**Background**

People amputated through the thigh need a left leg that carries them on the flat, down stairs and into a chair. Many change between flat and heeled shoes and want to do so without a fitter. We want an above-knee prosthetic leg with a microprocessor-controlled knee and an adjustable heel, complete from socket to foot, in a size for smaller adults.

**Goals**

- Wearer up to 100 kg. 1300 N on the foot at every step, and the ISO 10328 P5 proof load of 2240 N on the ball.
- The knee resists 100 N m at bends up to 90 degrees, bends to at least 105 degrees and swings freely at 300 degrees a second.
- With no power, the knee still supports the wearer.
- The wearer sets the heel by hand for shoes from flat to 50 mm, in any position. The setting holds 150 N m.
- When seated, the wearer can turn the lower leg aside by hand, to change shoes. Locked again, it holds 50 N m.
- The wearer can kneel on it.
- 36 hours of use on one charge.

**Constraints**

- 1000 legs a year, each put together for one wearer.
- Mass up to 3.5 kg.
- Knee centre to sole up to 430 mm. Nothing below the socket wider than 85 mm. Foot up to 240 mm long.
- The first socket takes a limb about 140 mm across, 150 mm above its end, and must be reshaped to the wearer's cast.
- Joints use the standard modular coupling: a four-sided pyramid on a 25 mm radius dome, four M8 set screws, 7 degrees of tilt each way. The socket's thread is M36 x 1.5.
- Outdoor use from -10 to 40 °C, in rain and dust.
- The maker is a small precision machine shop with some moulding. It cannot lay fibre laminates.

The designer's answer:

**What the leg must hold**

The ball lies 102 mm ahead of the ankle axis, so a step gives 1300 N × 0.102 m = 133 N m there. The heel lock's 150 N m covers it. The knee's 100 N m is braking, not drive.

**Decisions**

1. **A stack of modules.** Socket, rotator, knee, pylon and ankle meet at four standard pyramid joints with 16 set screws. A one-piece shin would save joints, but could not be aligned to each wearer. Knee axis to sole is 305 + 77 = 382 mm with a 75 mm pylon. Apart from the rotator's cup, the adapters are stainless steel 420 at 34 HRC, which yields at about 850 MPa. The pylon's tube, 30 mm outside and 27.5 inside, has a section modulus of 779 mm³: 150 N m bend it with 193 MPa.

2. **Oil brakes the knee.** A geared motor would draw current whenever it holds. A 6.7 Wh battery spread over 36 hours gives only 0.19 W. A rotary vane damper would fit, but must seal along flat edges and corners. A piston in a 25 mm bore uses bought round seals.

3. **The crank sets the pressure.** A 25 mm crank behind the axis drives the damper through 41 mm. Its lever is 18 mm with the knee straight, 25 at 50 degrees and 18 at 90. There 100 N m give 5.7 kN, or 115 bar on 491 mm². At 100 degrees the lever is 14 mm and the pressure 150 bar, the damper's limit. The dead centre lies 9 degrees past the 120 degree stop, so braking fades in deep bends. The wearer is then nearly seated, but the damper has no relief valve: its peak pressure past 100 degrees has to be worked out before release.

4. **Power only frees the knee.** A spring holds a spool valve shut, and oil must then pass a needle valve set by the fitter. For swing, a 1.4 N solenoid lifts the spool 2.5 mm. At 300 degrees a second about 64 ml/s pass through four ports of 8 mm² in all, at 8 m/s. A sprung reservoir takes the 2.1 ml that the rod displaces.

5. **A soft end to each swing.** A coil spring helps the knee to straighten. In the last 8 degrees a cup on the piston traps oil under the gland. Then a polyurethane bumper takes the rotor's nose, with metal 1.5 degrees behind it. Metal also ends flexion, 11 mm before the piston would reach its floor.

6. **A frame inside a loose shell.** The frame is a milled 7075 channel, open at the back. Its waist leaves 2.9 mm on each side of the 31 mm barrel, where leads run. If the shell carried the load, it could not come off for service. The shell is PC-ABS, 73 mm wide. Ribs behind the rubber kneeling pad pass the wearer's weight to the frame. The rotor turns in two needle bearings on a 12 mm axle. At 150 bar the damper pushes with 7.4 kN, or 3.7 kN on each bearing. The wearer's weight acts against this thrust.

7. **Sensing and leads.** Four gauges sit in the hollow neck of the lower pyramid. This lies below the damper's lower pin, so damper thrust does not reach them. A magnet on the rotor gives the knee angle to the board at the frame's front. A rubber comb grips the leads, and the solenoid's lead needs slack, as the damper swings by about 7.5 degrees. Battery contacts and charging socket sit on the frame, so no lead enters the removable cover. Oil ways are drilled, so there are no hoses.

8. **The heel is locked by oil.** A friction clamp with two faces at 15 mm radius and a coefficient of 0.15 would need 33 kN, too much for a finger. Teeth would give steps. Two 16 mm rams bear on the foot's base, 16 mm before and behind the axle. A push-button spool joins or parts their oil. 150 N m give 9.4 kN on one ram, or 470 bar, so these seals are hydraulic polyurethane, with back-up rings on the rams. Each ram moves 16 × tan 12.5° = 3.5 mm either way, which gives 25 degrees.

9. **Steel leaves for the foot.** Laminates are out. The top blade is hardened 42CrMo4, 5 mm thick and 51 mm wide under the base's nose. Under proof load that section bends with 2240 × 83 / 213 = 870 MPa, which rules out aluminium of that thickness. The leaf narrows to 32 mm at the toe, as the moment falls. A 3 mm spring-steel sole blade and a polyurethane wedge soften the heel.

10. **The rotator locks with a tooth.** A disc turns in a cup under a threaded ring. A sprung, tapered tooth stands in the disc's notch, and the taper takes up play. 50 N m at 14 mm give 3.6 kN on about 12 mm² of flank, or 300 MPa. The cup and catch are 42CrMo4.

11. **A socket the fitter can warm.** A 3.5 mm PA6 shell can be reshaped to the cast. A milled PA6 block, bonded into its end, holds the threaded anchor.

**Making, at 1000 a year**

- Frame, rotor, damper body, ankle body and base: milled from 7075 and anodised. Pockets get radii for the cutter.
- Stainless adapters: turned and milled, then hardened. A dovetail cutter makes the flats of the four pyramids.
- Axles, pins, damper rod, swing spool and rams: turned from bar, with running faces ground.
- Blades, plate, lid, washers and bumper: laser-cut. The blades are also rolled.
- Shell front, two sides and battery cover: injection-moulded, with walls of 2 to 2.4 mm and draft on ribs and clips. The sides are bonded to the front.
- Pad, ram guard and foot shell: moulded rubber. Socket: rotomoulded and trimmed.
- Bought: needle bearings, bushes, seals, check valves, solenoid, battery, gauges, air valve, sock and screws.

**Assembly and service**

1. Build the damper, fill it under vacuum, then charge it with the reservoir's spring.
2. Fit bearings, magnet, damper and top pyramid to the rotor.
3. Fit the bumper and the gauged lower pyramid to the frame. Bring in the rotor, press the axle through, and pin the damper.
4. Fit board and leads, then shell, side caps and battery cover.
5. Build the ankle on its base, fill it with the button pushed, close it, then add blades, sock and foot shell.
6. Build the rotator and socket. Join the modules and tighten the set screws.

For service the cover unclips with the battery. Two screws under the side caps free the shell.

**Check against the brief**

- 1300 N steps: 133 N m is within the ankle's 150. Life of the blade, and of the ankle body under about 410 bar at each step: to be worked out and tested.
- Proof load of 2240 N: missed. It gives up to 228 N m, about 710 bar in the heel lock, unless the ankle stands on its lowest stop. Before any leg goes to a wearer, the rams' area times their lever must become 228 / 150 = 1.52 times as large, so that 470 bar hold this load, and the new lock must bear it on test; the ankle body gets bigger and heavier. The model doesn't have this change yet: it still shows the 16 mm rams, 16 mm from the axle, and the smaller ankle body. The top blade's local peak is estimated at 1100 MPa against a yield of 1450. The knee's bolted top joint, the rotator and the socket's bond are to be tested.
- Knee 100 N m to 90 degrees: met, at 115 bar of the damper's 150, which load its 3 mm wall with 63 MPa; 7075 yields at about 500. At 120 degrees, 150 bar hold only 32 N m.
- Bend: met, 120 degrees against 105. Free swing: to be tested.
- Support without power: met, as braking. The spring shuts the valve, and the knee can then bend only against the stance needle, as set at about 100 degrees a second under 60 N m.
- Heel: met. 135 mm × sin 25° = 57 mm against 50, without steps, once the ankle's pyramid joint is aligned so that the lowest stop suits a flat shoe. Lock at 150 N m: seals to be tested at 470 bar.
- Turning aside: met. 50 N m lock: the tooth bears it with 300 MPa, against the disc's yield of 850, but the socket's clamped M36 thread, which carries the same torque, is to be tested.
- Kneeling: to be tested.
- 36 hours: to be tested. It allows 50 mA on average.
- Mass: to be weighed. The estimate is 2.9 kg, and the steel parts may bring it to 3.3; what the bigger ankle adds comes on top.
- Sizes: met, against 430, 85 and 240 mm. Knee to sole 382 mm with a flat foot and 415 to the ball at the highest heel, greatest width 77, foot length 216.
- Socket fit and couplings: met. The socket is about 143 × 140 mm inside, 150 mm above its end pad; domes, M8 screws, tilt and M36 × 1.5 thread are as asked. Warming it to a cast: to be tested.
- Cold: met for the knee's oil volume. Cooling by 30 K shrinks 32 ml by 0.8 ml, and 1.6 ml stand in reserve. The ankle's locked oil shrinks too, which can leave slight play until the next push of the button. Heat: 1.5 ml are free for the knee's oil to swell, enough for about 55 K. How far braking warms it, and what pressure warmth adds in the locked ankle, must be worked out. Rain and dust: to be tested, once the control board and its plugs, bare in the model, are coated.
- 1000 a year: not shown. The machine hours of each leg are to be added up.
- Open: the steel foot is stiff, an estimated 4.6 mm at 1000 N, and returns little spring. The buyer has yet to say whether that will do.

design.py (build123d, millimetres) builds the pieces and their assembly, and ends with product, the parts list, where each made piece names the folder of its shop programs. Its other words: bodies: what moves as one, the first standing still; joins: how the copies of a body hold; joints: a tree, each at 0 in the pose drawn; after: joints that move first; holds_by: the pair that keeps a setting, or hand, or load; lifted: off the floor for this move; stops: copies that meet at the end of a range; loops: pins that close a linkage; followers: pushed along until they touch; springs: their two ends; cables: drawn only; order: each copy with the way it comes from, and how far; show: about six seconds of the product at work; stands: false if it is held, hung or bolted down; mounted: what a wall, door or bench holds; bends: pressed aside as the other moves; yearly: how many are made in a year; spec: the ratings, loads, sizes and flows of such a product; drives: what moves each axis. Part 1 of 4:

FILE: design.py
"""Left above-knee prosthesis: socket, rotator, microprocessor knee with a hydraulic damper, pylon, heel-height ankle and foot."""
import math
from collections import namedtuple
from functools import cache

from build123d import *


# ---- Axes and pose. The wearer faces -x, and -y is the outer side. Thigh and shin pieces stand on the load line, with z = 0 at the knee axis.
KNEE_HEIGHT, KNEE_X = 425, -5  # the knee axis lies ahead of the load line
SHIN_LEAN, THIGH_LEAN = 3.7, 17
KNEE_BENT, KNEE_RANGE = SHIN_LEAN + THIGH_LEAN, 120
ANKLE_X, ANKLE_Z = 5.5, -305
ANKLE_RANGE, HEEL_SET = 25, 21
FIT, LEAD, TIGHT = 0.04, 0.4, 0.03  # play of a running fit, taken off the shaft; lead-in chamfer; a seat's size under what is pressed into it
COARSE = {2: 0.4, 2.5: 0.45, 3: 0.5, 4: 0.7, 5: 0.8, 6: 1, 8: 1.25}
SUNK_HEAD = {2: 4.5, 3: 6.7, 4: 9, 5: 11.2}  # ISO 10642
GLAND_DEPTH, SLIDING_DEPTH, GLAND_WIDTH = 0.8, 0.85, 1.4  # of an O-ring's groove, in cords: squeezed by a fifth, or by an eighth where it slides

# ---- Modular pyramid and receiver (the prosthetic standard: four M8 set screws, 7 degrees each way), from the dome's centre
DOME_R, PYRAMID_D, PYRAMID_TOP, PYRAMID_FLATS, PYRAMID_TAPER = 25, 18.5, 32, 16.5, 14
PYRAMID_FOOT = math.sqrt(DOME_R ** 2 - (PYRAMID_D / 2) ** 2)
PYRAMID_NECK = PYRAMID_FLATS - 2 * (PYRAMID_TOP - PYRAMID_FOOT) * math.tan(math.radians(PYRAMID_TAPER))
RECEIVER_BORE, SEAT_R, RECEIVER_FACE = 26, 15, 20
SET_SCREW, SET_LENGTH, SET_HEIGHT = 8, 12, 28.5
SET_REACH = PYRAMID_FLATS / 2 - (PYRAMID_TOP - SET_HEIGHT) * math.tan(math.radians(PYRAMID_TAPER))
SOCKET_DOME, KNEE_DOME, SHIN_DOME = 34, 12, -172
PYLON_LENGTH, PYLON_D, COLLAR_D, COLLAR_LENGTH = 75, 30, 37, 14  # a standard 75 mm double adapter
PYLON_BORE, COLLAR_STEP, COLLAR_BLEND = 27.5, 1, 3
ANKLE_DOME = SHIN_DOME - 2 * RECEIVER_FACE - PYLON_LENGTH

# ---- Socket: rows of z, front, back, outer side, inner side
SOCKET_ROWS = [(65.5, -25, 26, -25, 25), (70, -33, 35, -27, 39), (77, -47, 42, -31, 56), (88, -62, 42, -35, 71), (103, -72, 44, -38, 78), (128, -74, 54, -42, 84),
               (158, -72, 66, -46, 88), (200, -67, 78, -51, 91), (245, -60, 90, -54, 93), (320, -48, 104, -59, 92)]
SOCKET_WALL, BRIM_ROUND, BRIM_Z, BRIM_SLOPE = 3.5, 1.5, 292, 12  # the brim is high over the hip, and low at the groin
END_BLOCK_TOP, GLUE_LINE, HUB_AT, HUB_R, BAY_RIB, BAY_CORNER = 98.5, 0.2, (-1, 3.5), 31, 4, 4.2
BAYS = [(-70, 42, 87), (42, 101, 93), (119, 180, 93), (180, 230, 93)]  # in the end block: each bay's two bearings, and its floor
AIR_VALVE_AT, AIR_VALVE_TURN, AIR_VALVE_DROP, AIR_VALVE_D, AIR_VALVE_FLANGE, AIR_VALVE_HEAD, AIR_VALVE_LENGTH = (-23.5, 64.5, 84), 107, 54, 12, 18, 4.5, 8
SEAMS, SEAM_WIDTH, SEAM_SUNK = [(-62, -106), (195, 174)], 0.8, 0.25  # down the outer side and the front: their bearings at the end and at the brim
SOCKET_END = SOCKET_ROWS[0][0]
ANCHOR_D, ANCHOR_HEIGHT, ANCHOR_THREAD, ANCHOR_PITCH = 48, 18, 36, 1.5  # M36 x 1.5, the standard anchor thread
ANCHOR_LUG, ANCHOR_LUG_WIDTH, ANCHOR_BAND, ANCHOR_BAND_ROOT, ANCHOR_SLIT, ANCHOR_SCREW_X, ANCHOR_SCREW_Z = 30.5, 15, 12.3, 6, 1.5, 26, 6.5
SOCKET_FLOOR, PLATE_D, PLATE_THICK, PLATE_ROOM, END_PAD_THICK, POST_D, POST_CIRCLE, POSTS = 7, 54, 5, 0.3, 3, 8.6, 39, 6
POST_HEIGHT = SOCKET_FLOOR - 0.5
RECEIVER_D, RECEIVER_FLATS, RECEIVER_SPIGOT, RECEIVER_MOUTH = 40, 36, 10, 30.5

# ---- Rotator. The cup's rows: z, radius, how far the button's lobe stands out
CUP_ROWS = [(32, 18, 1), (34, 20, 2.5), (38, 22.2, 5.5), (42.5, 23.3, 9.5), (46, 23.6, 10.4), (49.5, 23.4, 10.3), (51.5, 22.5, 10.2)]
LOBE_TURN, LOBE_SLIMMER = 20, 11  # the button stands on the inner side, turned toward the front
CUP_TOP, CUP_FLOOR, LID_THICK, LID_RIM, LID_START, LID_SCREW = CUP_ROWS[-1][0], 46, 2, 0.9, 17, (9.8, 20.9)
RING_THREAD, RING_PITCH, RING_HEIGHT, RING_ROOT, KEY_NOTCH, KEY_NOTCHES = 40, 0.75, 4.4, 0.5, (8, 1, 1.2), 6  # a notch's diameter, reach and depth
DISC_D, DISC_HUB, DISC_RIM, DISC_FLANGE, DISC_PLAY, WASHER_THICK = 35.6, 30.6, 24.5, 2.5, 0.05, 0.3
CATCH_FLOOR, CATCH_STEM, CATCH_HEAD, CATCH_ROOM, CATCH_BUTTON, CATCH_TRAVEL, CATCH_TAPER, CATCH_WEAR = 44, 7, 14.4, 15, 10, 4.4, 4, 0.4
CATCH_SLIDE, CATCH_START, CATCH_SHOULDER, CATCH_RELIEF = 16, 10.2, 17.7, 0.6  # the slide's width and its two ends
CATCH_POCKET, CATCH_STOP, CATCH_END = 20.9, 31, 37.5  # radii
LID_UNDER, DISC_UNDER = CUP_TOP - LID_THICK, CUP_FLOOR + WASHER_THICK
SMALL_SPRING = dict(wire=0.35, outer=3.8, active_coils=6.5, free_length=10, fitted_length=8.3)

# ---- Knee rotor, about the knee axis
ROTOR_WIDTH, ROTOR_TOP, DRUM_R, NOSE_R, NOSE_UNDER = 38, 22, 17, 31.5, 4
CRANK, CRANK_ANGLE, LUG_FACE, LUG_END, FORK_WIDTH, FORK_FLOOR = 25, 40, 9.7, 32.4, 13, 11  # the dead centre lies 9 degrees past the flexion stop
AXLE_D, BEARING_D, BEARING_LENGTH, THRUST_D, THRUST_THICK = 12, 18, 16, 24, 1.5  # needle bearings HK1216-2RS
AXLE_FIT, SHAFT_FIT = 0.004, 0.02  # under size: h5 in the needle bearings, f7 in the lined bushes (ISO 3547, in H7 seats)
PIN_D, PIN_LENGTH, BUSH_D, BUSH_LENGTH = 8, 37, 10, 12
MAGNET_ANGLE, MAGNET_D, MAGNET_THICK, MAGNET_SUNK = 240, 10, 5, 0.7
TOP_MOUNT_D, MOUNT_THICK, MOUNT_FRONT, MOUNT_BACK, MOUNT_SEAT, SPIGOT_D, SPIGOT_LENGTH = 58, 5, -23.5, 20, 2.5, 10, 2
# Class 12.9, tightened to 6 kN (M4) and 9.5 kN (M5): the joint stays shut to 200 N m, and holds 85 N m of torsion before the dowel is needed.
MOUNT_SCREWS, MOUNT_SCREW_LENGTH = [(x, way * y, d) for x, y, d in ((-19, 14.5, 4), (5, 13.5, 5)) for way in (-1, 1)], 12  # x, y, thread
DOWEL_X, DOWEL_D, DOWEL_LENGTH, DOWEL_PROUD = -15, 5, 10, 3.5

# ---- Knee frame: half widths, and the places of its walls
CHEEK_R, CHEEK_Y, FRAME_Y, TAPER_Y, FOOT_Y, WAIST_Y, FLOOR_Y, EAR_Y = 29.5, 27.2, 24, 22.3, 19.5, 18.4, 16.2, 11.1
INSIDE_Y = ROTOR_WIDTH / 2 + THRUST_THICK + 0.05
BRIDGE_FRONT, BRIDGE_BACK, BRIDGE_UNDER, BRIDGE_TOP = -37, KNEE_X - DRUM_R - 0.6, -13, NOSE_UNDER - 0.8
BUMPER_LENGTH, BUMPER_WIDTH, BUMPER_THICK, BUMPER_CORNER, BUMPER_ROOM = 11.2, 32, 5, 3.5, 0.7
WEB_FRONT, WEB_BACK, WEB_TOP, WEB_END, RIB_END = -24, -21, -26.5, -112, -33
FRAME_BACK, FRAME_TAPER, FRAME_WAIST, FOOT_TOP, FRAME_FLOOR, FRAME_END, POCKET_R, EAR_TOP, EAR_HALF = 17, -105, -140, -156, -168, -175, 6.5, -151, 6.7
WINDOWS = [(-11.5, -74, 56, 13), (5, -81, 42, 13), (-3, -124, 32, 22)]  # x, z, length, width
CHEEK_POCKET, CHEEK_POCKET_ARC, CHEEK_WEB = (10.5, 24), (-40, 260), 2.5  # its radii, its start and length in degrees, and the wall behind it
LOW_PIN, PIN_SEAT_Y, PIN_SEAT_D = (-1, -158), 21.2, 11.5
FOOT_SCREWS, FOOT_SCREW_LENGTH = [(x, y) for x in (-12, 12) for y in (-8.5, 8.5)], 14  # M6, 12 kN of preload each: the joint stays shut to 290 N m
AXLE_SCREW_HEAD, AXLE_SCREW_THICK, AXLE_SCREW_LENGTH = 16, 1.5, 10
BOARD_X, BOARD_TOP, BOARD_LENGTH, BOARD_WIDTH, BOARD_THICK, BOARD_CORNER = -25.5, -17, 88, 31, 1.6, 2
SOCKETS = {"valve": -11.4, "battery": -4.9, "gauges": 3.5, "charger": 11.4}  # y of the JST SH sockets on the board's lower edge
SOCKET_INSET, PLUG_PROUD, GRIP_THICK, GRIP_FRONT, GRIP_HALF = 0.7, 2.2, 3, -30.5, 14
BOARD_SCREWS = [(y, z) for y in (-12, 12) for z in (-52, -92)]
CELL_FLANGE, CELL_NECK, CELL_D, CELL_ROOT, CELL_BORE, CELL_DEEPER, CELL_SPIGOT = 6, 5, 20, 1.5, 15, 1.5, 18  # the load cell in the lower pyramid
GAUGE = (6, 3.6, 0.8)
BATTERY, BATTERY_AT, BATTERY_FOAM = (12, 31, 44), (26.7, 0, -159.5), (8, 25, 5)
CONTACTS, CONTACTS_NOTCH = (3, 10, 3.7), (5, 3.6)  # the notch's depth and width
CHARGER, CHARGER_AT = (12, 4, 5), (FRAME_BACK, 21, -97)

# ---- Knee shell: rows of z, front, crease (x, y), widest line (x, y), back edge (x, y)
SHELL_ROWS = [(-186, -27.5, -18.5, 20.3, -1, 25, 19, 22), (-151, -33, -23, 22.2, -4, 29, 24, 24.5), (-117, -38, -27.5, 24.2, -5, 31.5, 27, 26.7), (-84, -41, -30, 24.6, -7, 33.5, 27, 27),
              (-58, -43, -32, 25, -9, 34.5, 26, 27), (-35, -45.5, -35, 26.8, -11, 35, 26, 27.5), (-12, -50, -40.2, 28.8, -11, 36, 26, 28.5), (3, -50.5, -41.5, 29, -10, 36.5, 26, 29),
              (13, -47, -40, 29, -9, 35.5, 26, 28.5), (21, -40.5, -36, 29, -8, 33.5, 26, 27.5), (27, -32.5, -30, 29, -7, 31.5, 26, 26), (32, -23, -22, 29, -5, 30, 26, 25)]
SHELL_WALL, SIDE_WALL, SHELL_BOTTOM, SHELL_LIP = 2.4, 2, -184, (-29, 29)
MITRE, MITRE_GAP, SEAM_DEPTH, SEAM_EDGE = 1.6, 0.08, 0.3, (0.7, 0.4)  # the joint of front and side, and the far edge of its seam, from the crease
SHELL_HEM = (-170, 14)  # z and half length of the short seam low on the front
SHELL_EDGE = [(17.5, -18), (13.5, -25), (12.5, -33), (15, -45), (19, -58), (23.5, -75), (26, -98), (24.5, -125), (21, -155), (17.5, SHELL_BOTTOM)]
SHELL_LOBE = [SHELL_LIP, (-6, 30.5), (15, 21.5), (23.5, 0), SHELL_EDGE[0]]
CAP_X, CAP_Z, CAP_D, CAP_PROUD, CAP_SEAT_D, CAP_SEAT_Y, SCOOP_Y = -17, -31, 16, 2.8, 10, 26.2, 31
CAP_SPIGOT, CAP_HOLLOW, CAP_NECK, CAP_BARB, CAP_SLIT, CAP_SLIT_TURNS, CAP_NOTCH = 4.5, 8.4, 3.2, 0.4, 1, (30, 90, 150), (5, 0.6)
CAP_RIM, CAP_CROWN, CAP_CROWN_R = 1.7, 5.6, 15  # the rim's height, and the radii of the domed middle and of its curve
SCOOP = [(30, -25, 0, 20), (5, -23, 0, 15), (-14, -20.5, -1, 6), (-23.5, -23.3, -4, 4), (-26.8, -31, -5, 0), (-23.5, -38.7, -4, -4), (-14, -41.8, -1, -11), (5, -45, 0, -26),
         (30, -50, 0, -45)]  # x, z of its floor, and its spread over 8 mm
PAD = [(21, 20), (10, 22), (-8, 21.5), (-30, 19.8), (-61, 18.8)]  # z, half width
PAD_PROUD, PAD_SUNK, PAD_CORNER, PAD_BAND, DIMPLE_PITCH, DIMPLE_ROW, DIMPLE_D, DIMPLE_DEPTH = 1.4, 0.8, 7, (-47, -55.5), 3.4, 2.4, 2.1, 0.5
SHELL_RIBS, SHELL_RIB, RIB_ROOT, RIB_HALF, BOARD_BAY, DRAFT = range(-59, 12, 5), 1.2, 0.8, 22, -30.2, 0.7  # z of the ribs behind the pad, and their tips' thickness
WIPER = (3, 54, 2)
COVER_ROWS = [(-185, 13, 36.5, 21.7, 4), (-165, 15, 37, 23.5, 3.6), (-140, 18, 37.3, 25, 2.9), (-122, 20, 37, 26, 2.5), (-102, 21, 37, 26.8, 2.3)]  # z, widest line, back, half width, fullness
COVER_WALL, COVER_BOTTOM, COVER_ROUND, COVER_NECK, COVER_TIP, COVER_SWEEP = 2, -183.5, 3, (36, -131), (25, -104), 150  # its top sweeps from the neck into the shell's edge, with this radius
CLIPS = [(-124, 9, 5.7, FRAME_BACK), (-170.5, 5, 5.7, FRAME_BACK), (-152, 16, 19.9, 32.2)]  # z, width, x of barb and seat: two for the frame, and one for the battery
CLIP_THICK, CLIP_BARB, CLIP_BARB_LENGTH, CLIP_DIMPLE = 1.1, 0.8, 4.6, 7
COVER_RIBS = [(FRAME_BACK, 19.6, -148, SHELL_RIB, 32), (32.8, 6, -163, SHELL_RIB, 38), (22, 0, -136.5, 16, SHELL_RIB)]  # on the frame's back, behind the battery and over it: each tip's x, y, z, width, height

# ---- Damper, from its lower pin
BORE_D, BARREL_D, ROD_D, BARREL_FLOOR, BARREL_TOP, RELIEF = 25, 31, 8, 38.5, 112.5, 1.5  # RELIEF: the width of a thread's undercut
GLAND_THREAD, GLAND_PITCH, GLAND_FLANGE, GLAND_SCREW, GLAND_PILOT, GLAND_LENGTH, GLAND_SPIGOT, GLAND_NOSE, GLAND_SEAT = 27, 1, 2, 6.4, 11, 9.7, 22, (15, 4.8), (28, 3)  # pairs: diameter, length
ROD_SEAL_D, ROD_BUSH, ROD_SEAL, ROD_SEAL_ROOM, ROD_SCRAPER = 12, 6, 3.5, 4, 3  # the diameter of all three, and their lengths
PISTON_D, PISTON_LENGTH, PISTON_LAND, PISTON_NEST_D, PISTON_NEST, PISTON_BOSS = 24.6, 11, 1.8, 21, 5, 10
SNUBBER_D, SNUBBER_LENGTH = GLAND_SPIGOT + 0.1, 3.5  # the cup on the piston, which slips over the gland's spigot
GLIDE_GROOVE, GLIDE_RING, GLIDE_CORD, WEAR_BAND = (17.5, 3.2), (22, 3), 2.6, (23, 4)  # inner diameter, width; the groove is ISO 7425-1
ROD_LENGTH, ROD_THREAD, ROD_END, EYE_R, EYE_REACH, EYE_NECK, LUG_R = 57.2, 5, 6.5, 7, 15.7, 10, 7
BLOCK_BACK, BLOCK_UNDER, BLOCK_TOP, VALVE_X, NEEDLE_Y, RISER_X = 29, 27.5, 58.5, 22, 9, 15
GALLERY_Z, PORT_Z, ROD_PORT_Z, ROD_PORT_SLANT, PASSAGE, PLUG_D, PLUG_LENGTH = 31, 43, 103.2, 25, 3, 4, 4
BLOCK_STEP, BLOCK_CORNER = 47.5, 6.5
CHECK_LENGTH, FLOOR_CHECK_D, FLOOR_CHECK_Y, FLOOR_CHECK_SUNK, FLOOR_CHECK_INLET = 4, 6, -9.3, 0.5, 4  # the chamber's pressure seats the floor's valve on the shoulder round its inlet
RESERVOIR_Z, RESERVOIR_D, RESERVOIR_FLOOR, RESERVOIR_THREAD, RESERVOIR_PITCH, RESERVOIR_PILOT, RESERVOIR_STOP, RESERVOIR_CAP_NEST = 22, 22, -13, 24, 0.75, 6, 3.7, 3.5
DIVIDER_NOSE, DIVIDER_LENGTH, DIVIDER_NEST, SPRING_NEST_D, DIVIDER_SET, SPILL_Y = (19.5, 5), 10, 8.5, 16.5, 4.3, 8.3  # it is set off its floor with the knee straight, at 20 C
FILL_Z, FILL_SCREW, FILL_HEAD = 32, 4, (7, 1.6)
NEEDLE_D, NEEDLE_SEAT, NEEDLE_THREAD, NEEDLE_PITCH, NEEDLE_TAPPED, NEEDLE_TRAVEL, NEEDLE_WAIST, NEEDLE_PIN = 5, 39, 6, 0.75, 6, 2, 3, (2, 10)
NEEDLE_LIFTS = {"stance": 0.2, "extension": 1.3}  # as set: 0.26 and 4.9 mm2
SPOOL_D, SPOOL_FIT, SPOOL_END, SPOOL_LAND, SPOOL_TOP, SPOOL_NECK, SPOOL_BORE, VALVE_STROKE = 4, 0.03, 41.4, 48.5, 56, 3.4, 2.2, 2.5
SPOOL_VENT, SPOOL_VENT_Z, SPOOL_PIN, SPOOL_PIN_LENGTH, SPOOL_PIN_Z, SPOOL_FLOAT = 1.5, 49.9, 1, 5, 54, 0.15
SLEEVE_D, SLEEVE_END, SLEEVE_WAIST, SLEEVE_GALLERY, SLEEVE_PORT = 7, 38, 5.6, 4.4, 1.6
DIVIDER_PLAY = 0.2  # acetal grows 0.09 more than its bore by 70 C
SOLENOID_D, SOLENOID_LENGTH, SOLENOID_NOSE, PLUNGER_D, PLUNGER_LENGTH, PLUNGER_SEAT = 11, 20, 5, 5.5, 14, 51

# ---- Ankle, about its axis. The body's rows: z, front, back, half width
ANKLE_ROWS = [(-20, -20, 30, 18), (-9, -29.8, 34, 20), (-4, -32.3, 34.4, 20.7), (1, -32, 34.5, 21), (10, -28.2, 32, 21), (19, -24, 25, 20.5), (26, -23.3, 18, 19.5), (31, -23.6, 14.6, 18.8),
              (34.2, -24, 13.4, 18.6)]
ANKLE_SHOULDER = (35.5, -23.3, 12.3, 17.8)  # the top of the chamfer under the dome
VALVE_LEAN, VALVE_HEIGHT, VALVE_D, BUTTON_TRAVEL, DETENT_Y, DETENT_LEAN = 10, 24.3, 7, 6.5, 13.2, 60
VALVE_RINGS, VALVE_CORD, VALVE_WAIST, VALVE_PORT_D = (-12.8, -2.2, 0.7, 3.6), 1.2, 5, 0.8
REAR_PORT_Y, FRONT_PORT_Y, SPARE_PORT_Y = -4.2, -0.75, 2.15
SPARE_FLOOR, SPARE_MOUTH, SPARE_OIL, SPARE_PISTON, SPARE_PLUG, SPARE_NESTS, SPARE_THREAD, SPARE_PITCH = 5, 20.5, 2.8, 7, 4, (5.5, 1.5), 8, 0.75  # the compensator, from the valve's axis
STUD_SUNK, STUD_PIN, STUD_PIN_LENGTH, STUD_PIN_FACE, STUD_PIN_SUNK, STUD_FLOAT = 12, 4, 30, 32.3, 8, 0.2
BOSS_Y, BUTTON_D, BUTTON_SEAT, BUTTON_LENGTH = 21.5, 14, 16, 4
RAM_D, RAM_LEVER, RAM_SPLAY, RAM_PAD, RAM_FLOOR, RAM_MOUTH, RAM_NEST, RAM_NEST_D = 16, 16, 25, 22, -4, 15.5, 12, 8
RAM_STROKE = RAM_LEVER * math.tan(math.radians(ANKLE_RANGE / 2))
ANKLE_AXLE_D, ANKLE_BUSH_D, ANKLE_BUSH_LENGTH, ANKLE_FLANGE_D, HUB_Y = 10, 12, 9, 18, 17.6
SHOULDER_R, SHOULDER_IN, SHOULDER_OUT, AXLE_CAP_D, AXLE_CAP_THICK = 12.5, 18.7, 25, 22, 3.5
BASE_BACK, BASE_FRONT, BASE_DEPTH, BASE_CLAMP, BASE_RAMP = 31.5, -19, 31, -11, 0.5  # ahead of the clamped length its sole rises by 0.5 degrees
BASE_NOSE, BASE_NOSE_R, BASE_TAIL_R = -30.3, 8, 10  # its narrow nose, and its corners seen from above
GUARD_ROWS = [(RAM_MOUTH, -11.3, 16.6), (19.5, -10.5, 15.5), (23.5, -9.6, 13.9), (26, -7.6, 12.3), (27, -6.4, 11.4)]  # down the front ram: depth, front, half width
GUARD_BACK, GUARD_WALL = 7.5, 1.2
PAD_DISC_D, PAD_DISC_THICK, PAD_DISC_SUNK, PAD_DISH, PAD_SHIFT = 10, 3, 2.5, 28, 0.2
BASE_SCREWS = [(s, y) for s in (-2, 11) for y in (-13.5, 13.5)]

# ---- Foot, about the ankle axis with the sole level: rows of x, outer side, inner side, sole, top, widest line
FOOT_ROWS = [(-147, -17, 19, -62, -54, -58), (-136, -32, 25, -67, -50, -59), (-122, -41, 28, -72, -47, -61), (-104, -44, 30, -77, -43, -64), (-80, -45, 30, -77, -31, -63),
             (-55, -41, 30, -77, -9, -58), (-30, -36, 31, -77, 10, -50), (0, -34, 32, -77, 12, -48), (20, -32, 29, -77, 10, -50), (35, -27, 24, -76, 4, -52),
             (44, -18, 15, -72, -6, -54), (49, -5, 3, -61, -20, -50)]
NAIL_DEPTH = 0.4
FOOT_WALL, SOCK_THICK = 2.5, 0.8
FOOT_RIM, RIM_SLOPE = [(-66, -9), (-44, -10), (-26, -19), (-8, -29), (10, -33), (30, -29), (55, -26)], 0.08
TOES = [(-167, 13, 11, 8, 15), (-166, -5, 7, 6.5, -3), (-161, -17, 6.5, 6.5, -14), (-151, -27.5, 6.5, 6, -24), (-139, -35.5, 6, 6, -34)]  # tip, y, half width, half height, y at the root
TOE_Z, TOE_ROOT = -58, -112
SOCK_ROWS = [(-40, -58, 43.5, -29, 27.7, 2.3), (-33, -50, 44, -29.3, 28, 2.3), (-27, -43, 43.5, -30, 29.3, 2.35), (-21, -37, 41, -30.7, 30.2, 2.4), (-16, -34.2, 37, -29.5, 29.3, 2.5),
             (-12.3, -32.7, 32.8, -27, 27, 2.6)]  # z, front, back, outer side, inner side, fullness
SOCK_TUCK = 4.5  # its edge draws in beside the base's nose
SOCK_SLOPE, SOCK_GATHERS, SOCK_GATHER, SOCK_FOLD, SOCK_FOLD_PITCH = 0.06, 22, 0.55, 0.7, 11  # its edge rises toward the heel; the number and height of its gathers, and the height and pitch of its folds
TOP_BLADE, TOP_BLADE_ROOT, TOP_BLADE_WIDTH, TOP_BLADE_TOE, TOP_BLADE_HEEL, TOP_BLADE_TAPER, TOP_BLADE_END, TOP_BEND, BLADE_BEND = 5, 42, 54, 32, 19, -35, -101, 45, 40
SOLE_BLADE, SOLE_Z, SOLE_HEEL, SOLE_BALL, TOE_SPRING, TOE_FLAT, SOLE_Y = 3, -71, 33, -102, 20, 14, -4
SOLE_WIDTHS = [(SOLE_HEEL, 14, 13), (-40, 15.5, 100), (SOLE_BALL + 26, 19, 60)]  # x, half width, corner radius
SOLE_TIP = [(0, SOLE_WIDTHS[-1][1]), (-TOE_FLAT, 13, 6)]
BLADE_SCREWS = [(x, SOLE_Y + way * 6.5) for x in (-84, -95) for way in (-1, 1)]
CUSHION, CUSHION_WIDTH, HEEL_LIP, TOE_POCKET = (9, 27), 20, 5, -104


def polar(radius, angle):
    return radius * math.cos(math.radians(angle)), radius * math.sin(math.radians(angle))


def crank_pin(bent):
    """The upper damper pin in the shin (x, z), with the knee bent so far."""
    x, z = polar(CRANK, CRANK_ANGLE - bent)
    return KNEE_X + x, z


DAMPER_LENGTH, DAMPER_LONGEST, DAMPER_SHORTEST = (math.dist(crank_pin(a), LOW_PIN) for a in (KNEE_BENT, 0, KNEE_RANGE))
DAMPER_LEAN = math.degrees(math.atan2(crank_pin(KNEE_BENT)[0] - LOW_PIN[0], crank_pin(KNEE_BENT)[1] - LOW_PIN[1]))
PISTON_TOP = DAMPER_LENGTH - EYE_REACH - ROD_LENGTH
DISPLACED = (ROD_D / RESERVOIR_D) ** 2  # the reservoir's piston gives way to the oil that the rod displaces
DIVIDER_OUT = DIVIDER_SET + (DAMPER_LONGEST - DAMPER_LENGTH) * DISPLACED
FLEXION_STOP = KNEE_X - LUG_FACE
RAM_OUT = RAM_LEVER * math.tan(math.radians(HEEL_SET - ANKLE_RANGE / 2))
RAM_LENGTH = RAM_PAD - RAM_STROKE - RAM_FLOOR
ASSIST_SPRING = dict(wire=1.4, outer=20.5, active_coils=6, free_length=82, fitted_length=PISTON_TOP - PISTON_LENGTH + PISTON_NEST - BARREL_FLOOR)  # shot-peened: it works at every step
VALVE_SPRING = dict(wire=0.25, outer=3.2, active_coils=7, free_length=11, fitted_length=8.5)
RESERVOIR_SPRING = dict(wire=1.5, outer=16, active_coils=4, free_length=34, fitted_length=BARREL_D / 2 - RESERVOIR_STOP + RESERVOIR_CAP_NEST - RESERVOIR_FLOOR - DIVIDER_OUT - DIVIDER_LENGTH + DIVIDER_NEST)
RAM_SPRINGS = [dict(wire=0.8, outer=7, active_coils=9.5, free_length=25, fitted_length=RAM_NEST + RAM_STROKE + way * RAM_OUT) for way in (1, -1)]
COMPENSATOR_SPRING = dict(wire=0.45, outer=3.5, active_coils=11, free_length=14, fitted_length=SPARE_MOUTH - SPARE_PLUG - SPARE_FLOOR - SPARE_OIL - SPARE_PISTON + sum(SPARE_NESTS))

KNEE = Pos(KNEE_X, 0, KNEE_HEIGHT)
ROTOR = KNEE * Rot(0, THIGH_LEAN, 0)
THIGH = ROTOR * Pos(-KNEE_X, 0, 0)
ROTATOR = THIGH * Rot(0, 0, LOBE_TURN)
SHIN = KNEE * Rot(0, -SHIN_LEAN, 0) * Pos(-KNEE_X, 0, 0)
DAMPER = SHIN * Pos(LOW_PIN[0], 0, LOW_PIN[1]) * Rot(0, DAMPER_LEAN, 0)
ANKLE = SHIN * Pos(ANKLE_X, 0, ANKLE_Z)
FOOT = ANKLE * Rot(0, ANKLE_RANGE / 2 - HEEL_SET - VALVE_LEAN, 0)
ALONG_X, ALONG_Y, UPSIDE_DOWN = Rot(0, 90, 0), Rot(-90, 0, 0), Rot(180, 0, 0)  # where a piece's z goes
SIDES = (ALONG_Y * UPSIDE_DOWN, ALONG_Y)  # z toward the outer side, and toward the inner
HEEL_VALVE = Rot(0, -VALVE_LEAN, 0) * Pos(0, 0, VALVE_HEIGHT)
# Each ram's place: z points down its bore, from the level of the ankle axis. The front one comes first.
RAMS = [Rot(0, -way * RAM_SPLAY, 0) * Pos(way * RAM_LEVER, 0, 0) * UPSIDE_DOWN for way in (-1, 1)]
BODY_RAMS = [Rot(0, -VALVE_LEAN, 0) * ram for ram in RAMS]
BASE_SOLE = Rot(0, -RAM_SPLAY, 0) * Pos(0, 0, -BASE_DEPTH)
AIR_VALVE = Pos(AIR_VALVE_AT) * Rot(0, 0, AIR_VALVE_TURN) * Rot(0, 90 + AIR_VALVE_DROP, 0)
BRIM = Pos(0, 0, BRIM_Z) * Rot(-BRIM_SLOPE, 0, 0)


# ======== Sketch and hole helpers

Arc = namedtuple("Arc", "u v radius")  # in an outline: an arc to this point, turning left if the radius is positive
Bore = namedtuple("Bore", "kind at along d depth through sink pitch", defaults=(False, 0, None))  # kind: drill, flat, ream, bore, tap, thread (in a bore) or chamfer
DOWN, UP, BACK, FORE, INWARD, OUTWARD = (0, 0, -1), (0, 0, 1), (1, 0, 0), (-1, 0, 0), (0, 1, 0), (0, -1, 0)


def outline(points, chamfers=False):
    """A face from its corners. A third number rounds that corner, or chamfers it."""
    corners, stops = [Vector(p[0], p[1]) for p in points], []
    for k, (p, here) in enumerate(zip(points, corners)):
        if isinstance(p, Arc) or len(p) == 2:
            stops.append((here, p.radius if isinstance(p, Arc) else 0))
            continue
        a, b = (corners[k - 1] - here).normalized(), (corners[(k + 1) % len(points)] - here).normalized()
        back = p[2] if chamfers else p[2] / math.tan(math.radians(a.get_angle(b)) / 2)
        stops += [(here + a * back, 0), (here + b * back, 0 if chamfers else math.copysign(p[2], b.cross(a).Z))]
    edges, last = [], stops[-1][0]
    for end, radius in stops:
        if (chord := end - last).length < 1e-4:
            continue
        sag = radius and radius - math.copysign(math.sqrt(max(radius ** 2 - chord.length ** 2 / 4, 0)), radius)
        edges.append(Edge.make_three_point_arc(last, (last + end) / 2 + chord.normalized().cross(Vector(UP)) * sag, end) if radius else Edge.make_line(last, end))
        last = end
    face = Face(Wire(edges))
    return face if face.normal_at().Z > 0 else -face


def section(points):
    """The half section of a turned piece, from its corners (radius, z, chamfer)."""
    return Plane.XZ * outline(points, chamfers=True)


def side_view(points):
    """An outline in x and z."""
    return Plane.XZ * outline(points)


def front_view(half):
    """An outline in y and z, from the corners of one half."""
    return Plane.YZ * outline(half + [(-p[0], *p[1:]) for p in half[::-1]])


def both_halves(half):
    """An outline in x and y, from the corners of one half."""
    return outline(half + [(p[0], -p[1], *p[2:]) for p in half[::-1]])


def groove(radius, z, cord, way=1, back_up=0.0, depth=SLIDING_DEPTH):
    """The corners of an O-ring's groove, as an outline meets them on its way up (1) or down (-1). A back-up ring lies beyond the O-ring."""
    floor, half = radius - depth * cord, way * GLAND_WIDTH * cord / 2
    return [(radius, z - half), (floor, z - half), (floor, z + half + back_up), (radius, z + half + back_up)]


def nest(d, depth, face):
    """The corners of a flat-bottomed hollow in a face, from the axis outward. A negative depth goes down."""
    return [(0, face + depth), (d / 2, face + depth), (d / 2, face, LEAD)]


def tapped(at, along, d, depth, through=False, pitch=None, lead=True):
    return Bore("tap", at, along, d, depth, through, d + LEAD if lead else 0, pitch or COARSE[d])


def reamed(at, along, d, depth, through=False):
    return Bore("ream", at, along, d, depth, through, d + 2 * LEAD)


def countersunk(at, along, screw, depth):
    return Bore("drill", at, along, round(screw * 1.1, 1), depth, True, SUNK_HEAD[screw])


def far_mouth(hole):
    """The lead-in at the other end of a through hole."""
    return hole._replace(kind="chamfer", at=tuple(Vector(hole.at) + Vector(hole.along) * hole.depth), along=tuple(-Vector(hole.along)), depth=1)


def placed(place, hole):
    return hole._replace(at=tuple((place * Pos(hole.at)).position), along=tuple(Plane(place * Location(Plane(hole.at, z_dir=hole.along))).z_dir))


def pilot(hole, jig=False):
    """Diameter and depth of the drill that opens a hole."""
    if hole.kind == "tap":
        return round(hole.d - hole.pitch + 0.001, 2 if hole.d < 3 else 1), hole.depth + (0 if hole.through else 1.6 * hole.pitch)
    if hole.kind == "ream":
        return round(hole.d - 0.2, 1) if hole.d < 13 else hole.d - 0.5, hole.depth + (0 if hole.through or jig else 0.6)
    return hole.d, hole.depth


def bores(holes, jig=False):
    """The rooms of these holes, each with its lead-in or countersink and the point of its drill. A jig's drills are more pointed, and its reamers go to the bottom."""
    rooms = []
    for hole in holes:
        r, (d, depth) = hole.d / 2, pilot(hole, jig)
        mouth = [(0, 0), (hole.sink / 2, 0), (r, hole.sink / 2 - r)] if hole.sink else [(0, 0), (r, 0)]
        point = 0 if hole.through or hole.kind in ("flat", "bore", "thread") or d > 13 else d / 2 * math.tan(math.radians(31 if jig else 20))
        end = [(r, hole.depth)] + ([(d / 2, hole.depth), (d / 2, depth)] if depth + point > hole.depth else []) + [(0, depth + point)]
        rooms.append(Plane(hole.at, z_dir=hole.along) * Solid.revolve(section(mouth + end), 360, Axis.Z))
    return rooms


def even(rows, count):
    """Rows at even steps, on curves that pass through the given ones and never overshoot them."""
    steps = [math.hypot(b[0] - a[0], max(abs(v - u) for u, v in zip(a[1:], b[1:]))) for a, b in zip(rows, rows[1:])]
    rates = [[(v - u) / h for u, v in zip(a, b)] for a, b, h in zip(rows, rows[1:], steps)]
    slopes = [rates[0], *([2 * p * q / (p + q) if p * q > 0 else 0 for p, q in zip(a, b)] for a, b in zip(rates, rates[1:])), rates[-1]]
    out = []
    for i in range(count):
        s, k = i * sum(steps) / (count - 1), 0
        while k < len(steps) - 1 and s > steps[k]:
            s, k = s - steps[k], k + 1
        t, h = s / steps[k], steps[k]
        out.append([(1 + 2 * t) * (1 - t) ** 2 * a + t * (1 - t) ** 2 * h * p + t * t * (3 - 2 * t) * b + t * t * (t - 1) * h * q for a, b, p, q in zip(rows[k], rows[k + 1], slopes[k], slopes[k + 1])])
    return out


def oval(plane, level, u0, u1, v0, v1, widest=None, full=(2, 2), points=16):
    """A closed section at a level over the plane. full: 2 is an ellipse and 4 nearly square, above and below its widest line."""
    widest, ring = (v0 + v1) / 2 if widest is None else widest, []
    for k in range(points):
        c, s = polar(1, 360 * k / points - 90)
        r = (abs(c) ** full[s < 0] + abs(s) ** full[s < 0]) ** (-1 / full[s < 0])
        ring.append(plane.from_local_coords(((u0 + u1) / 2 + (u1 - u0) / 2 * r * c, widest + (v1 - widest if s > 0 else widest - v0) * r * s, level)))
    return Wire([Edge.make_spline(ring, periodic=True, parameters=list(range(points + 1)))])


def dome_height(radius):
    return math.sqrt(DOME_R ** 2 - radius ** 2)


# ======== Pyramid and receiver

def pyramid_profile(radius, centre=0):
    """The turned outline of a dome from this radius up, and of the stud that becomes its pyramid."""
    return [(radius, centre + dome_height(radius)), Arc(PYRAMID_D / 2, centre + PYRAMID_FOOT, DOME_R), (PYRAMID_D / 2, centre + PYRAMID_TOP, 0.8), (0, centre + PYRAMID_TOP)]


def pyramid_flats(centre):
    """What the dovetail cutter takes off the stud's four sides."""
    side = side_view([(PYRAMID_NECK / 2, PYRAMID_FOOT), (PYRAMID_D, PYRAMID_FOOT), (PYRAMID_D, PYRAMID_TOP), (PYRAMID_FLATS / 2, PYRAMID_TOP)])
    return [Pos(0, 0, centre) * Rot(0, 0, turn) * Solid.extrude(Pos(0, -PYRAMID_D / 2) * side, (0, PYRAMID_D, 0)) for turn in range(0, 360, 90)]


SET_SCREWS = [Rot(0, 0, turn) * Pos(SET_REACH, 0, SET_HEIGHT) * Rot(0, 90 + PYRAMID_TAPER, 0) * Pos(0, 0, SET_LENGTH) for turn in range(0, 360, 90)]


def set_screw_holes(dome, proud=2):
    return [placed(dome * screw, tapped((0, 0, proud), DOWN, SET_SCREW, proud + 9, through=True, lead=False)) for screw in SET_SCREWS]


# ======== Socket

def anchor_outline(gap=0.0):
    """A disc, with the clamp's lug at the back."""
    with BuildSketch() as plan:
        Circle(ANCHOR_D / 2 + gap)
        Rectangle(ANCHOR_LUG + gap, ANCHOR_LUG_WIDTH + 2 * gap, align=(Align.MIN, Align.CENTER))
        fillet(plan.vertices().filter_by(lambda v: ANCHOR_D / 3 < v.X < ANCHOR_D / 2), 2.6)
        fillet(plan.vertices().group_by(Axis.X)[-1], 1.4 + gap)
    return plan.sketch


PLATE_Z = SOCKET_END + ANCHOR_HEIGHT + SOCKET_FLOOR
PLATE_SCREWS = [polar(POST_CIRCLE / 2, 360 * (k + 0.5) / POSTS) for k in range(POSTS)]
END_BLOCK_HOLES = [Bore("drill", (x, y, PLATE_Z), DOWN, POST_D + 0.5, SOCKET_FLOOR, True) for x, y in PLATE_SCREWS]
AIR_WAY = placed(AIR_VALVE, Bore("drill", (0, 0, 1), DOWN, AIR_VALVE_D + 0.2, 32, True))
KEY_WAY = Bore("drill", (ANCHOR_SCREW_X, 50, SOCKET_END + ANCHOR_SCREW_Z), OUTWARD, 9.2, 45, True)  # to the anchor's clamp screw


@cache
def socket_form(wall=0.0):
    """The socket's body, or with a wall the room in it."""
    rows = even(SOCKET_ROWS, 30)
    if not wall:
        return Solid.make_loft([oval(Plane.XY, *row, full=(2.1, 2.1)) for row in rows])
    skin = socket_form().faces().sort_by(SortBy.AREA)[-1]
    lines = [[skin.position_at(u / 24, v / 90) - skin.normal_at(u / 24, v / 90) * wall for v in range(91)] for u in range(24)]
    level = lambda line, z: next(a + (b - a) * ((z - a.Z) / (b.Z - a.Z)) for a, b in zip(line, line[1:]) if b.Z > z or b is line[-1])
    heights = [row[0] + wall * max(1 - k / 8, 0) for k, row in enumerate(rows)]
    return Solid.make_loft([Wire([Edge.make_spline([level(line, z) for line in lines], periodic=True, parameters=list(range(25)))]) for z in heights])


@cache
def seamed_socket():
    """The body with its two seams."""
    with BuildPart() as body:
        add(socket_form())
        skin = body.faces().sort_by(SortBy.AREA)[-1]
        for low, high in SEAMS:
            spots = [((90 + low + (high - low) * k / 24) / 360 % 1, k / 25) for k in range(2, 23)]
            seam = Edge.make_spline([skin.position_at(*spot) + skin.normal_at(*spot) * (SEAM_WIDTH / 2 - SEAM_SUNK) for spot in spots])
            sweep(Face(Wire.make_circle(SEAM_WIDTH / 2, Plane(seam @ 0, z_dir=seam % 0))), seam, mode=Mode.SUBTRACT)
    return body.part


def make_socket():
    """A nylon shell in stock sizes, which the fitter warms and shapes to the wearer's cast, with its ischial seat."""
    with BuildPart() as socket:
        add(seamed_socket())
        add(socket_form(SOCKET_WALL), mode=Mode.SUBTRACT)
        split(bisect_by=Plane(BRIM), keep=Keep.BOTTOM)
        fillet(socket.faces().sort_by(Axis.Z)[-1].edges(), BRIM_ROUND)
        extrude(anchor_outline(0.2), SOCKET_END + ANCHOR_HEIGHT, mode=Mode.SUBTRACT)
        add(bores([AIR_WAY, KEY_WAY]), mode=Mode.SUBTRACT)
    return socket.part


def bay(start, end, floor):
    """A pocket in the end block, between its hub and two ribs."""
    with BuildPart() as pocket:
        with BuildSketch() as plan:
            offset(outline([(0, 0), polar(150, start), polar(150, end)]), -BAY_RIB / 2, mode=Mode.ADD)
            with Locations(HUB_AT):
                Circle(HUB_R, mode=Mode.SUBTRACT)
            fillet(plan.edges().filter_by(GeomType.LINE).vertices().sort_by_distance((0, 0))[:2], BAY_CORNER)
        extrude(amount=floor, dir=UP)
    return pocket.part


def end_block_form():
    return socket_form(SOCKET_WALL + GLUE_LINE).split(Plane.XY.offset(END_BLOCK_TOP), Keep.BOTTOM)


def make_end_block():
    """It holds the anchor, and is bonded into the socket's end with 50 cm2 of primed epoxy, which 100 N m load with about 2 MPa"""
    with BuildPart() as block:
        add(end_block_form())
        add([bay(*sizes) for sizes in BAYS], mode=Mode.SUBTRACT)
        extrude(anchor_outline(0.2), SOCKET_END + ANCHOR_HEIGHT, mode=Mode.SUBTRACT)
        Box(ANCHOR_D, ANCHOR_LUG_WIDTH + 0.4, SOCKET_END + ANCHOR_HEIGHT, align=(Align.MIN, Align.CENTER, Align.MIN), mode=Mode.SUBTRACT)
        with Locations((ANCHOR_SCREW_X - KEY_WAY.d / 2 - 0.4, 0)):
            Box(ANCHOR_D, ANCHOR_D, KEY_WAY.at[2] + KEY_WAY.d / 2 + 0.4, align=Align.MIN, mode=Mode.SUBTRACT)
        with Locations((0, 0, PLATE_Z)):
            Cylinder(PLATE_D / 2 + PLATE_ROOM, END_BLOCK_TOP - PLATE_Z, align=(Align.CENTER, Align.CENTER, Align.MIN), mode=Mode.SUBTRACT)
        add(bores(END_BLOCK_HOLES + [AIR_WAY]), mode=Mode.SUBTRACT)
    return block.part


def make_air_valve():
    with BuildPart() as valve:
        revolve(section([(1, -AIR_VALVE_LENGTH), (AIR_VALVE_D / 2, -AIR_VALVE_LENGTH, LEAD), (AIR_VALVE_D / 2, 0), (AIR_VALVE_FLANGE / 2, 0), (AIR_VALVE_FLANGE / 2, AIR_VALVE_HEAD, 1.5), (1, AIR_VALVE_HEAD)]), Axis.Z)
    return valve.part


ANCHOR_HOLES = [tapped((0, 0, 0), UP, ANCHOR_THREAD, ANCHOR_BAND, pitch=ANCHOR_PITCH, lead=False),
                Bore("drill", (ANCHOR_SCREW_X, ANCHOR_LUG_WIDTH / 2, ANCHOR_SCREW_Z), OUTWARD, 5.4, ANCHOR_LUG_WIDTH / 2, True),
                tapped((ANCHOR_SCREW_X, -ANCHOR_LUG_WIDTH / 2 - 0.5, ANCHOR_SCREW_Z), INWARD, 5, ANCHOR_LUG_WIDTH / 2, True, lead=False)]
ANCHOR_TAPS = [tapped((x, y, ANCHOR_HEIGHT + POST_HEIGHT), DOWN, 5, 7.8) for x, y in PLATE_SCREWS]
ANCHOR_SEAT = Bore("flat", (ANCHOR_SCREW_X, ANCHOR_D / 2, ANCHOR_SCREW_Z), OUTWARD, 9.2, (ANCHOR_D - ANCHOR_LUG_WIDTH) / 2)


def anchor_form():
    """The cap with its posts, before its holes."""
    with BuildPart() as anchor:
        extrude(anchor_outline(), ANCHOR_HEIGHT)
        with Locations(*((x, y, ANCHOR_HEIGHT) for x, y in PLATE_SCREWS)):
            Cylinder(POST_D / 2, POST_HEIGHT, align=(Align.CENTER, Align.CENTER, Align.MIN))
    return anchor.part

def make_socket_anchor():
    """Its posts end short of the plate, so the screws clamp the end block's floor. Cap and posts are bedded in epoxy, which takes up all their play.
    Two slits free the back of its thread as a band, which is waxed against the epoxy, and which its screw draws shut"""
    with BuildPart() as anchor:
        add(anchor_form())
        add(bores(ANCHOR_HOLES + ANCHOR_TAPS + [ANCHOR_SEAT]), mode=Mode.SUBTRACT)
        Box(ANCHOR_D, ANCHOR_SLIT, ANCHOR_BAND, align=(Align.MIN, Align.CENTER, Align.MIN), mode=Mode.SUBTRACT)
        with Locations((ANCHOR_BAND_ROOT, 0, ANCHOR_BAND)):
            Box(ANCHOR_D, ANCHOR_D, ANCHOR_SLIT, align=(Align.MIN, Align.CENTER, Align.MIN), mode=Mode.SUBTRACT)
    return anchor.part


PLATE_HOLES = [countersunk((x, y, PLATE_THICK), DOWN, 5, PLATE_THICK) for x, y in PLATE_SCREWS]


def make_socket_plate():
    """Bonded, and drawn down with 2.5 N m a screw, it presses the end block's floor on the anchor with 11 MPa. 100 N m lift 9 of them, and shear the floor's rim with 7"""
    with BuildPart() as plate:
        Cylinder(PLATE_D / 2, PLATE_THICK, align=(Align.CENTER, Align.CENTER, Align.MIN))
        add(bores(PLATE_HOLES), mode=Mode.SUBTRACT)
    return plate.part


def make_end_pad():
    """It cushions the limb's end, and seals the plate's screws for the suction"""
    with BuildPart() as pad:
        Cylinder(PLATE_D / 2 + PLATE_ROOM - 0.1, END_PAD_THICK, align=(Align.CENTER, Align.CENTER, Align.MIN))
    return pad.part


RECEIVER_TOP = SOCKET_END - SOCKET_DOME
RECEIVER = [(SEAT_R, RECEIVER_FACE), (RECEIVER_D / 2 - 2.5, RECEIVER_FACE), (RECEIVER_D / 2, RECEIVER_FACE + 4), (RECEIVER_D / 2, RECEIVER_TOP), (ANCHOR_THREAD / 2 - 1.1, RECEIVER_TOP),
            (ANCHOR_THREAD / 2 - 1.1, RECEIVER_TOP + 2.5), (ANCHOR_THREAD / 2, RECEIVER_TOP + 2.5), (ANCHOR_THREAD / 2, RECEIVER_TOP + RECEIVER_SPIGOT, 1),
            (RECEIVER_MOUTH / 2, RECEIVER_TOP + RECEIVER_SPIGOT, LEAD), (RECEIVER_MOUTH / 2, RECEIVER_TOP + 4), (RECEIVER_BORE / 2, RECEIVER_TOP + 2), (RECEIVER_BORE / 2, dome_height(RECEIVER_BORE / 2))]
RECEIVER[0] = Arc(*RECEIVER[0], -DOME_R)
RECEIVER_HOLES = set_screw_holes(Pos())


def make_socket_receiver():
    with BuildPart() as receiver:
        revolve(section(RECEIVER), Axis.Z)
        with PolarLocations(RECEIVER_FLATS / 2, 4, start_angle=45):
            Box(RECEIVER_D / 2, RECEIVER_D, RECEIVER_TOP, align=(Align.MIN, Align.CENTER, Align.MIN), mode=Mode.SUBTRACT)
        add(bores(RECEIVER_HOLES), mode=Mode.SUBTRACT)
    return receiver.part


# ======== Rotator: the disc turns with the socket in the cup, under a threaded ring. The catch's tooth stands in a notch of the disc's rim, until the button pushes it inside the rim.

def teardrop(radius, lobe):
    """A circle, and the tangents from it to a smaller one that stands out by lobe toward +y."""
    small, away = radius - LOBE_SLIMMER, LOBE_SLIMMER + lobe
    c, s = polar(1, math.degrees(math.asin(LOBE_SLIMMER / away)))
    a, b, d, e = (radius * c, radius * s), (small * c, away + small * s), (-small * c, away + small * s), (-radius * c, radius * s)
    return Wire([Edge.make_three_point_arc(e, (0, -radius), a), Edge.make_line(a, b), Edge.make_three_point_arc(b, (0, away + small), d), Edge.make_line(d, e)])


LID_R, LID_LOBE = CUP_ROWS[-1][1] - LID_RIM, CUP_ROWS[-1][2]
LID_SCREWS = [(way * LID_SCREW[0], LID_SCREW[1]) for way in (-1, 1)]
CUP_HOLES = [tapped((x, y, LID_UNDER), DOWN, 2, 4.8) for x, y in LID_SCREWS]
CUP_SET_HOLES = set_screw_holes(Rot(0, 0, -LOBE_TURN) * Pos(0, 0, KNEE_DOME), proud=11)
CUP_SPOT = CUP_SET_HOLES[1]._replace(kind="flat", d=SET_SCREW + 1, depth=9.8, through=False, pitch=None)  # where a set screw enters the lobe's flank
CUP_BORE = Bore("bore", (0, 0, CUP_TOP), DOWN, RING_THREAD - 0.8, CUP_TOP - CUP_FLOOR)
CUP_THREAD = Bore("thread", (0, 0, CUP_TOP), DOWN, RING_THREAD, RING_HEIGHT, pitch=RING_PITCH)


def lobe_outline(gap=0.0):
    """The top of the button's lobe."""
    with BuildSketch() as lobe:
        add(Face(teardrop(LID_R + gap, LID_LOBE)))
        with Locations((0, LID_START - gap)):
            Rectangle(2 * LID_R, LID_R, align=(Align.CENTER, Align.MIN), mode=Mode.INTERSECT)
        fillet(lobe.vertices().group_by(Axis.Y)[0], 1.3 + gap)
    return lobe.sketch


@cache
def cup_form():
    return Solid.make_loft([Pos(0, 0, z) * teardrop(radius, lobe) for z, radius, lobe in even(CUP_ROWS, 11)])


@cache
def pocketed_cup():
    """With the lid's seat and the catch's way."""
    with BuildPart() as cup:
        add(cup_form())
        extrude(Pos(0, 0, LID_UNDER) * lobe_outline(0.1), LID_THICK, dir=UP, mode=Mode.SUBTRACT)
        with BuildSketch(Plane.XY.offset(CATCH_FLOOR)):
            Rectangle(CATCH_STEM + 0.1, CATCH_STOP, align=(Align.CENTER, Align.MIN))
            RectangleRounded(CATCH_SLIDE, CATCH_SHOULDER + CATCH_WEAR + 0.2, 1.3, align=(Align.CENTER, Align.MIN))
            with Locations((0, CATCH_POCKET)):
                RectangleRounded(CATCH_ROOM, CATCH_STOP - CATCH_POCKET, 1.3, align=(Align.CENTER, Align.MIN))
                with Locations((0, 2)):
                    Rectangle(CATCH_BUTTON + 0.4, CATCH_END, align=(Align.CENTER, Align.MIN))
        extrude(amount=CUP_TOP - CATCH_FLOOR, mode=Mode.SUBTRACT)
    return cup.part


def make_rotator_cup():
    with BuildPart() as cup:
        add(pocketed_cup())
        Cylinder(RECEIVER_BORE / 2, 2 * CUP_TOP, mode=Mode.SUBTRACT)
        with Locations((0, 0, KNEE_DOME)):
            Sphere(DOME_R, mode=Mode.SUBTRACT)
        add(bores([CUP_BORE, CUP_THREAD, CUP_SPOT] + CUP_HOLES + CUP_SET_HOLES), mode=Mode.SUBTRACT)
    return cup.part


DISC_TOP = DISC_UNDER + DISC_FLANGE
DISC_R, DISC_ROOT = DISC_D / 2 - FIT / 2, 0.3
DISC = [(0, LID_UNDER), (DISC_RIM / 2, LID_UNDER), (DISC_RIM / 2, DISC_UNDER), (DISC_R, DISC_UNDER, LEAD), (DISC_R, DISC_TOP, 0.2),
        (DISC_HUB / 2 + DISC_ROOT, DISC_TOP), Arc(DISC_HUB / 2, DISC_TOP + DISC_ROOT, -DISC_ROOT), *pyramid_profile(DISC_HUB / 2, SOCKET_DOME)]
CATCH_TOOTH = math.sqrt((DISC_RIM / 2) ** 2 - (CATCH_STEM / 2) ** 2) - 0.3 + CATCH_TRAVEL  # its outer face


def tooth_outline(start, end):
    """The wedge that tooth and notch share, between two radii."""
    flank = [(CATCH_STEM / 2 - (y - CATCH_TOOTH + CATCH_TRAVEL) * math.tan(math.radians(CATCH_TAPER)), y) for y in (start, end)]
    return outline(flank + [(-x, y) for x, y in flank[::-1]])


def make_rotator_disc():
    with BuildPart() as disc:
        revolve(section(DISC), Axis.Z)
        add(pyramid_flats(SOCKET_DOME), mode=Mode.SUBTRACT)
        extrude(Rot(0, 0, LOBE_TURN) * tooth_outline(0, DISC_D), LID_UNDER, mode=Mode.SUBTRACT)  # the notch
    return disc.part


RING_LIP, RING_NOSE, RING_BORE = DISC_TOP + WASHER_THICK + DISC_PLAY, CUP_BORE.d / 2 - 0.1, DISC_HUB + 0.5
RING = [(DISC_D / 2, DISC_UNDER, 0.2), (RING_NOSE, DISC_UNDER), (RING_NOSE, CUP_TOP - RING_HEIGHT), (RING_THREAD / 2, CUP_TOP - RING_HEIGHT + 0.3), (RING_THREAD / 2, CUP_TOP),
        (RING_BORE / 2, CUP_TOP), (RING_BORE / 2, RING_LIP), (DISC_D / 2 - RING_ROOT, RING_LIP), Arc(DISC_D / 2, RING_LIP - RING_ROOT, -RING_ROOT)]
KEY_PLACES = [polar((RING_THREAD + KEY_NOTCH[0]) / 2 - KEY_NOTCH[1], 360 * k / KEY_NOTCHES) for k in range(KEY_NOTCHES)]


def make_rotator_ring():
    """It guides the disc and bears the bending load. Its nose is tightened on the lower washer with 25 N m, by shallow notches in its outer edge, well away from the lip's rounded root.
    Nose and lip are ground in one holding, as are the two faces of the disc's flange, so that the disc's play lies between 0.02 and 0.08"""
    with BuildPart() as ring:
        revolve(section(RING), Axis.Z)
        with Locations(*((x, y, CUP_TOP) for x, y in KEY_PLACES)):
            Cylinder(KEY_NOTCH[0] / 2, 2 * KEY_NOTCH[2], mode=Mode.SUBTRACT)
    return ring.part


LID_HOLES = [countersunk((x, y, LID_THICK), DOWN, 2, LID_THICK) for x, y in LID_SCREWS]


def lid_outline():
    return (lobe_outline() - Circle(RING_THREAD / 2 + 0.25)).face()


def make_rotator_lid():
    """It shuts the catch and its springs in."""
    plan = lid_outline()
    with BuildPart() as lid:
        extrude(plan, LID_THICK, dir=UP)
        add(bores(LID_HOLES), mode=Mode.SUBTRACT)
    return lid.part


def make_rotator_washer():
    """Under the disc, with a gap for the tooth"""
    with BuildPart() as washer:
        with BuildSketch():
            Circle(RING_NOSE - 0.1)
            Circle(DISC_RIM / 2, mode=Mode.SUBTRACT)
            Rectangle(CATCH_STEM + 0.6, CATCH_TOOTH + 2 * CATCH_WEAR, align=(Align.CENTER, Align.MIN), mode=Mode.SUBTRACT)
        extrude(amount=WASHER_THICK)
    return washer.part


def make_rotator_top_washer():
    """It keeps the disc off the ring's lip. It is cut from shim stock, which holds its thickness to 0.01"""
    return make_ring(DISC_HUB + 2 * DISC_ROOT + 0.1, DISC_D - 2 * RING_ROOT - 0.1, WASHER_THICK)


CATCH_BAR = CATCH_POCKET + SMALL_SPRING["fitted_length"]
CATCH_SPRINGS = [Pos(way * (CATCH_STEM + CATCH_ROOM) / 4, CATCH_POCKET, (CATCH_FLOOR + LID_UNDER) / 2) * ALONG_Y for way in (-1, 1)]


def make_rotator_catch():
    """A wide slide under the washer, with the tooth on its middle; the stem, the bar that two springs press, and the button.
    The springs wedge the tooth into its notch, which takes up play and wear."""
    slide, head = CATCH_SLIDE / 2 - FIT, CATCH_STOP - CATCH_WEAR
    half = [(slide, CATCH_START), (slide, CATCH_SHOULDER, 1), (CATCH_STEM / 2, CATCH_SHOULDER), (CATCH_STEM / 2, CATCH_BAR), (CATCH_HEAD / 2, CATCH_BAR), (CATCH_HEAD / 2, head, 1.3),
            (CATCH_BUTTON / 2, head), (CATCH_BUTTON / 2, CATCH_END, 2)]
    with BuildPart() as catch:
        extrude(Pos(0, 0, CATCH_FLOOR + FIT) * outline(half + [(-p[0], *p[1:]) for p in half[::-1]]), LID_UNDER - CATCH_FLOOR - 0.2)
        with BuildSketch(Plane.XY.offset(CUP_FLOOR - FIT)):  # the way of the washer, the disc's rim and the ring
            Rectangle(RING_THREAD, RING_THREAD / 2 + CATCH_TRAVEL + 0.1, align=(Align.CENTER, Align.MIN))
            add(tooth_outline(CATCH_START, CATCH_TOOTH), mode=Mode.SUBTRACT)
        extrude(amount=CUP_TOP - CUP_FLOOR, mode=Mode.SUBTRACT)
        with Locations((0, RING_BORE / 2 - CATCH_WEAR - 0.5, DISC_TOP - 0.15)):  # the tooth's end passes under the top washer
            Box(CATCH_SLIDE, CATCH_TRAVEL, LID_THICK, align=(Align.CENTER, Align.MIN, Align.MIN), mode=Mode.SUBTRACT)
        with Locations((0, CATCH_TRAVEL, CATCH_FLOOR)):  # clear of the knee's pyramid when that is tilted
            Cylinder(PYRAMID_D / 2, 2 * CATCH_RELIEF, mode=Mode.SUBTRACT)
    return catch.part


# ======== Knee

def spigot(d, face):
    """The corners of the pilot under a pyramid's flange."""
    return [(d / 2 - FIT / 2, face - SPIGOT_LENGTH, LEAD), (d / 2 - FIT / 2, face)]


TOP_MOUNT = [(0, ROTOR_TOP - SPIGOT_LENGTH), *spigot(SPIGOT_D, ROTOR_TOP), (TOP_MOUNT_D / 2, ROTOR_TOP), (TOP_MOUNT_D / 2, ROTOR_TOP + MOUNT_THICK), *pyramid_profile(dome_height(ROTOR_TOP + MOUNT_THICK - KNEE_DOME), KNEE_DOME)]
TOP_MOUNT_HOLES = [hole for x, y, d in MOUNT_SCREWS for hole in (Bore("flat", (x, y, KNEE_DOME + PYRAMID_FOOT), DOWN, {4: 7.5, 5: 9}[d], KNEE_DOME + PYRAMID_FOOT - ROTOR_TOP - MOUNT_SEAT),
                                                                  Bore("drill", (x, y, ROTOR_TOP + MOUNT_SEAT), DOWN, d + 0.4, MOUNT_SEAT, True))]
DOWEL_SEAT = reamed((DOWEL_X, 0, ROTOR_TOP), UP, DOWEL_D + 0.1, DOWEL_PROUD + 0.5)
CRANK_PIN = Pos(polar(CRANK, CRANK_ANGLE)[0], 0, polar(CRANK, CRANK_ANGLE)[1])
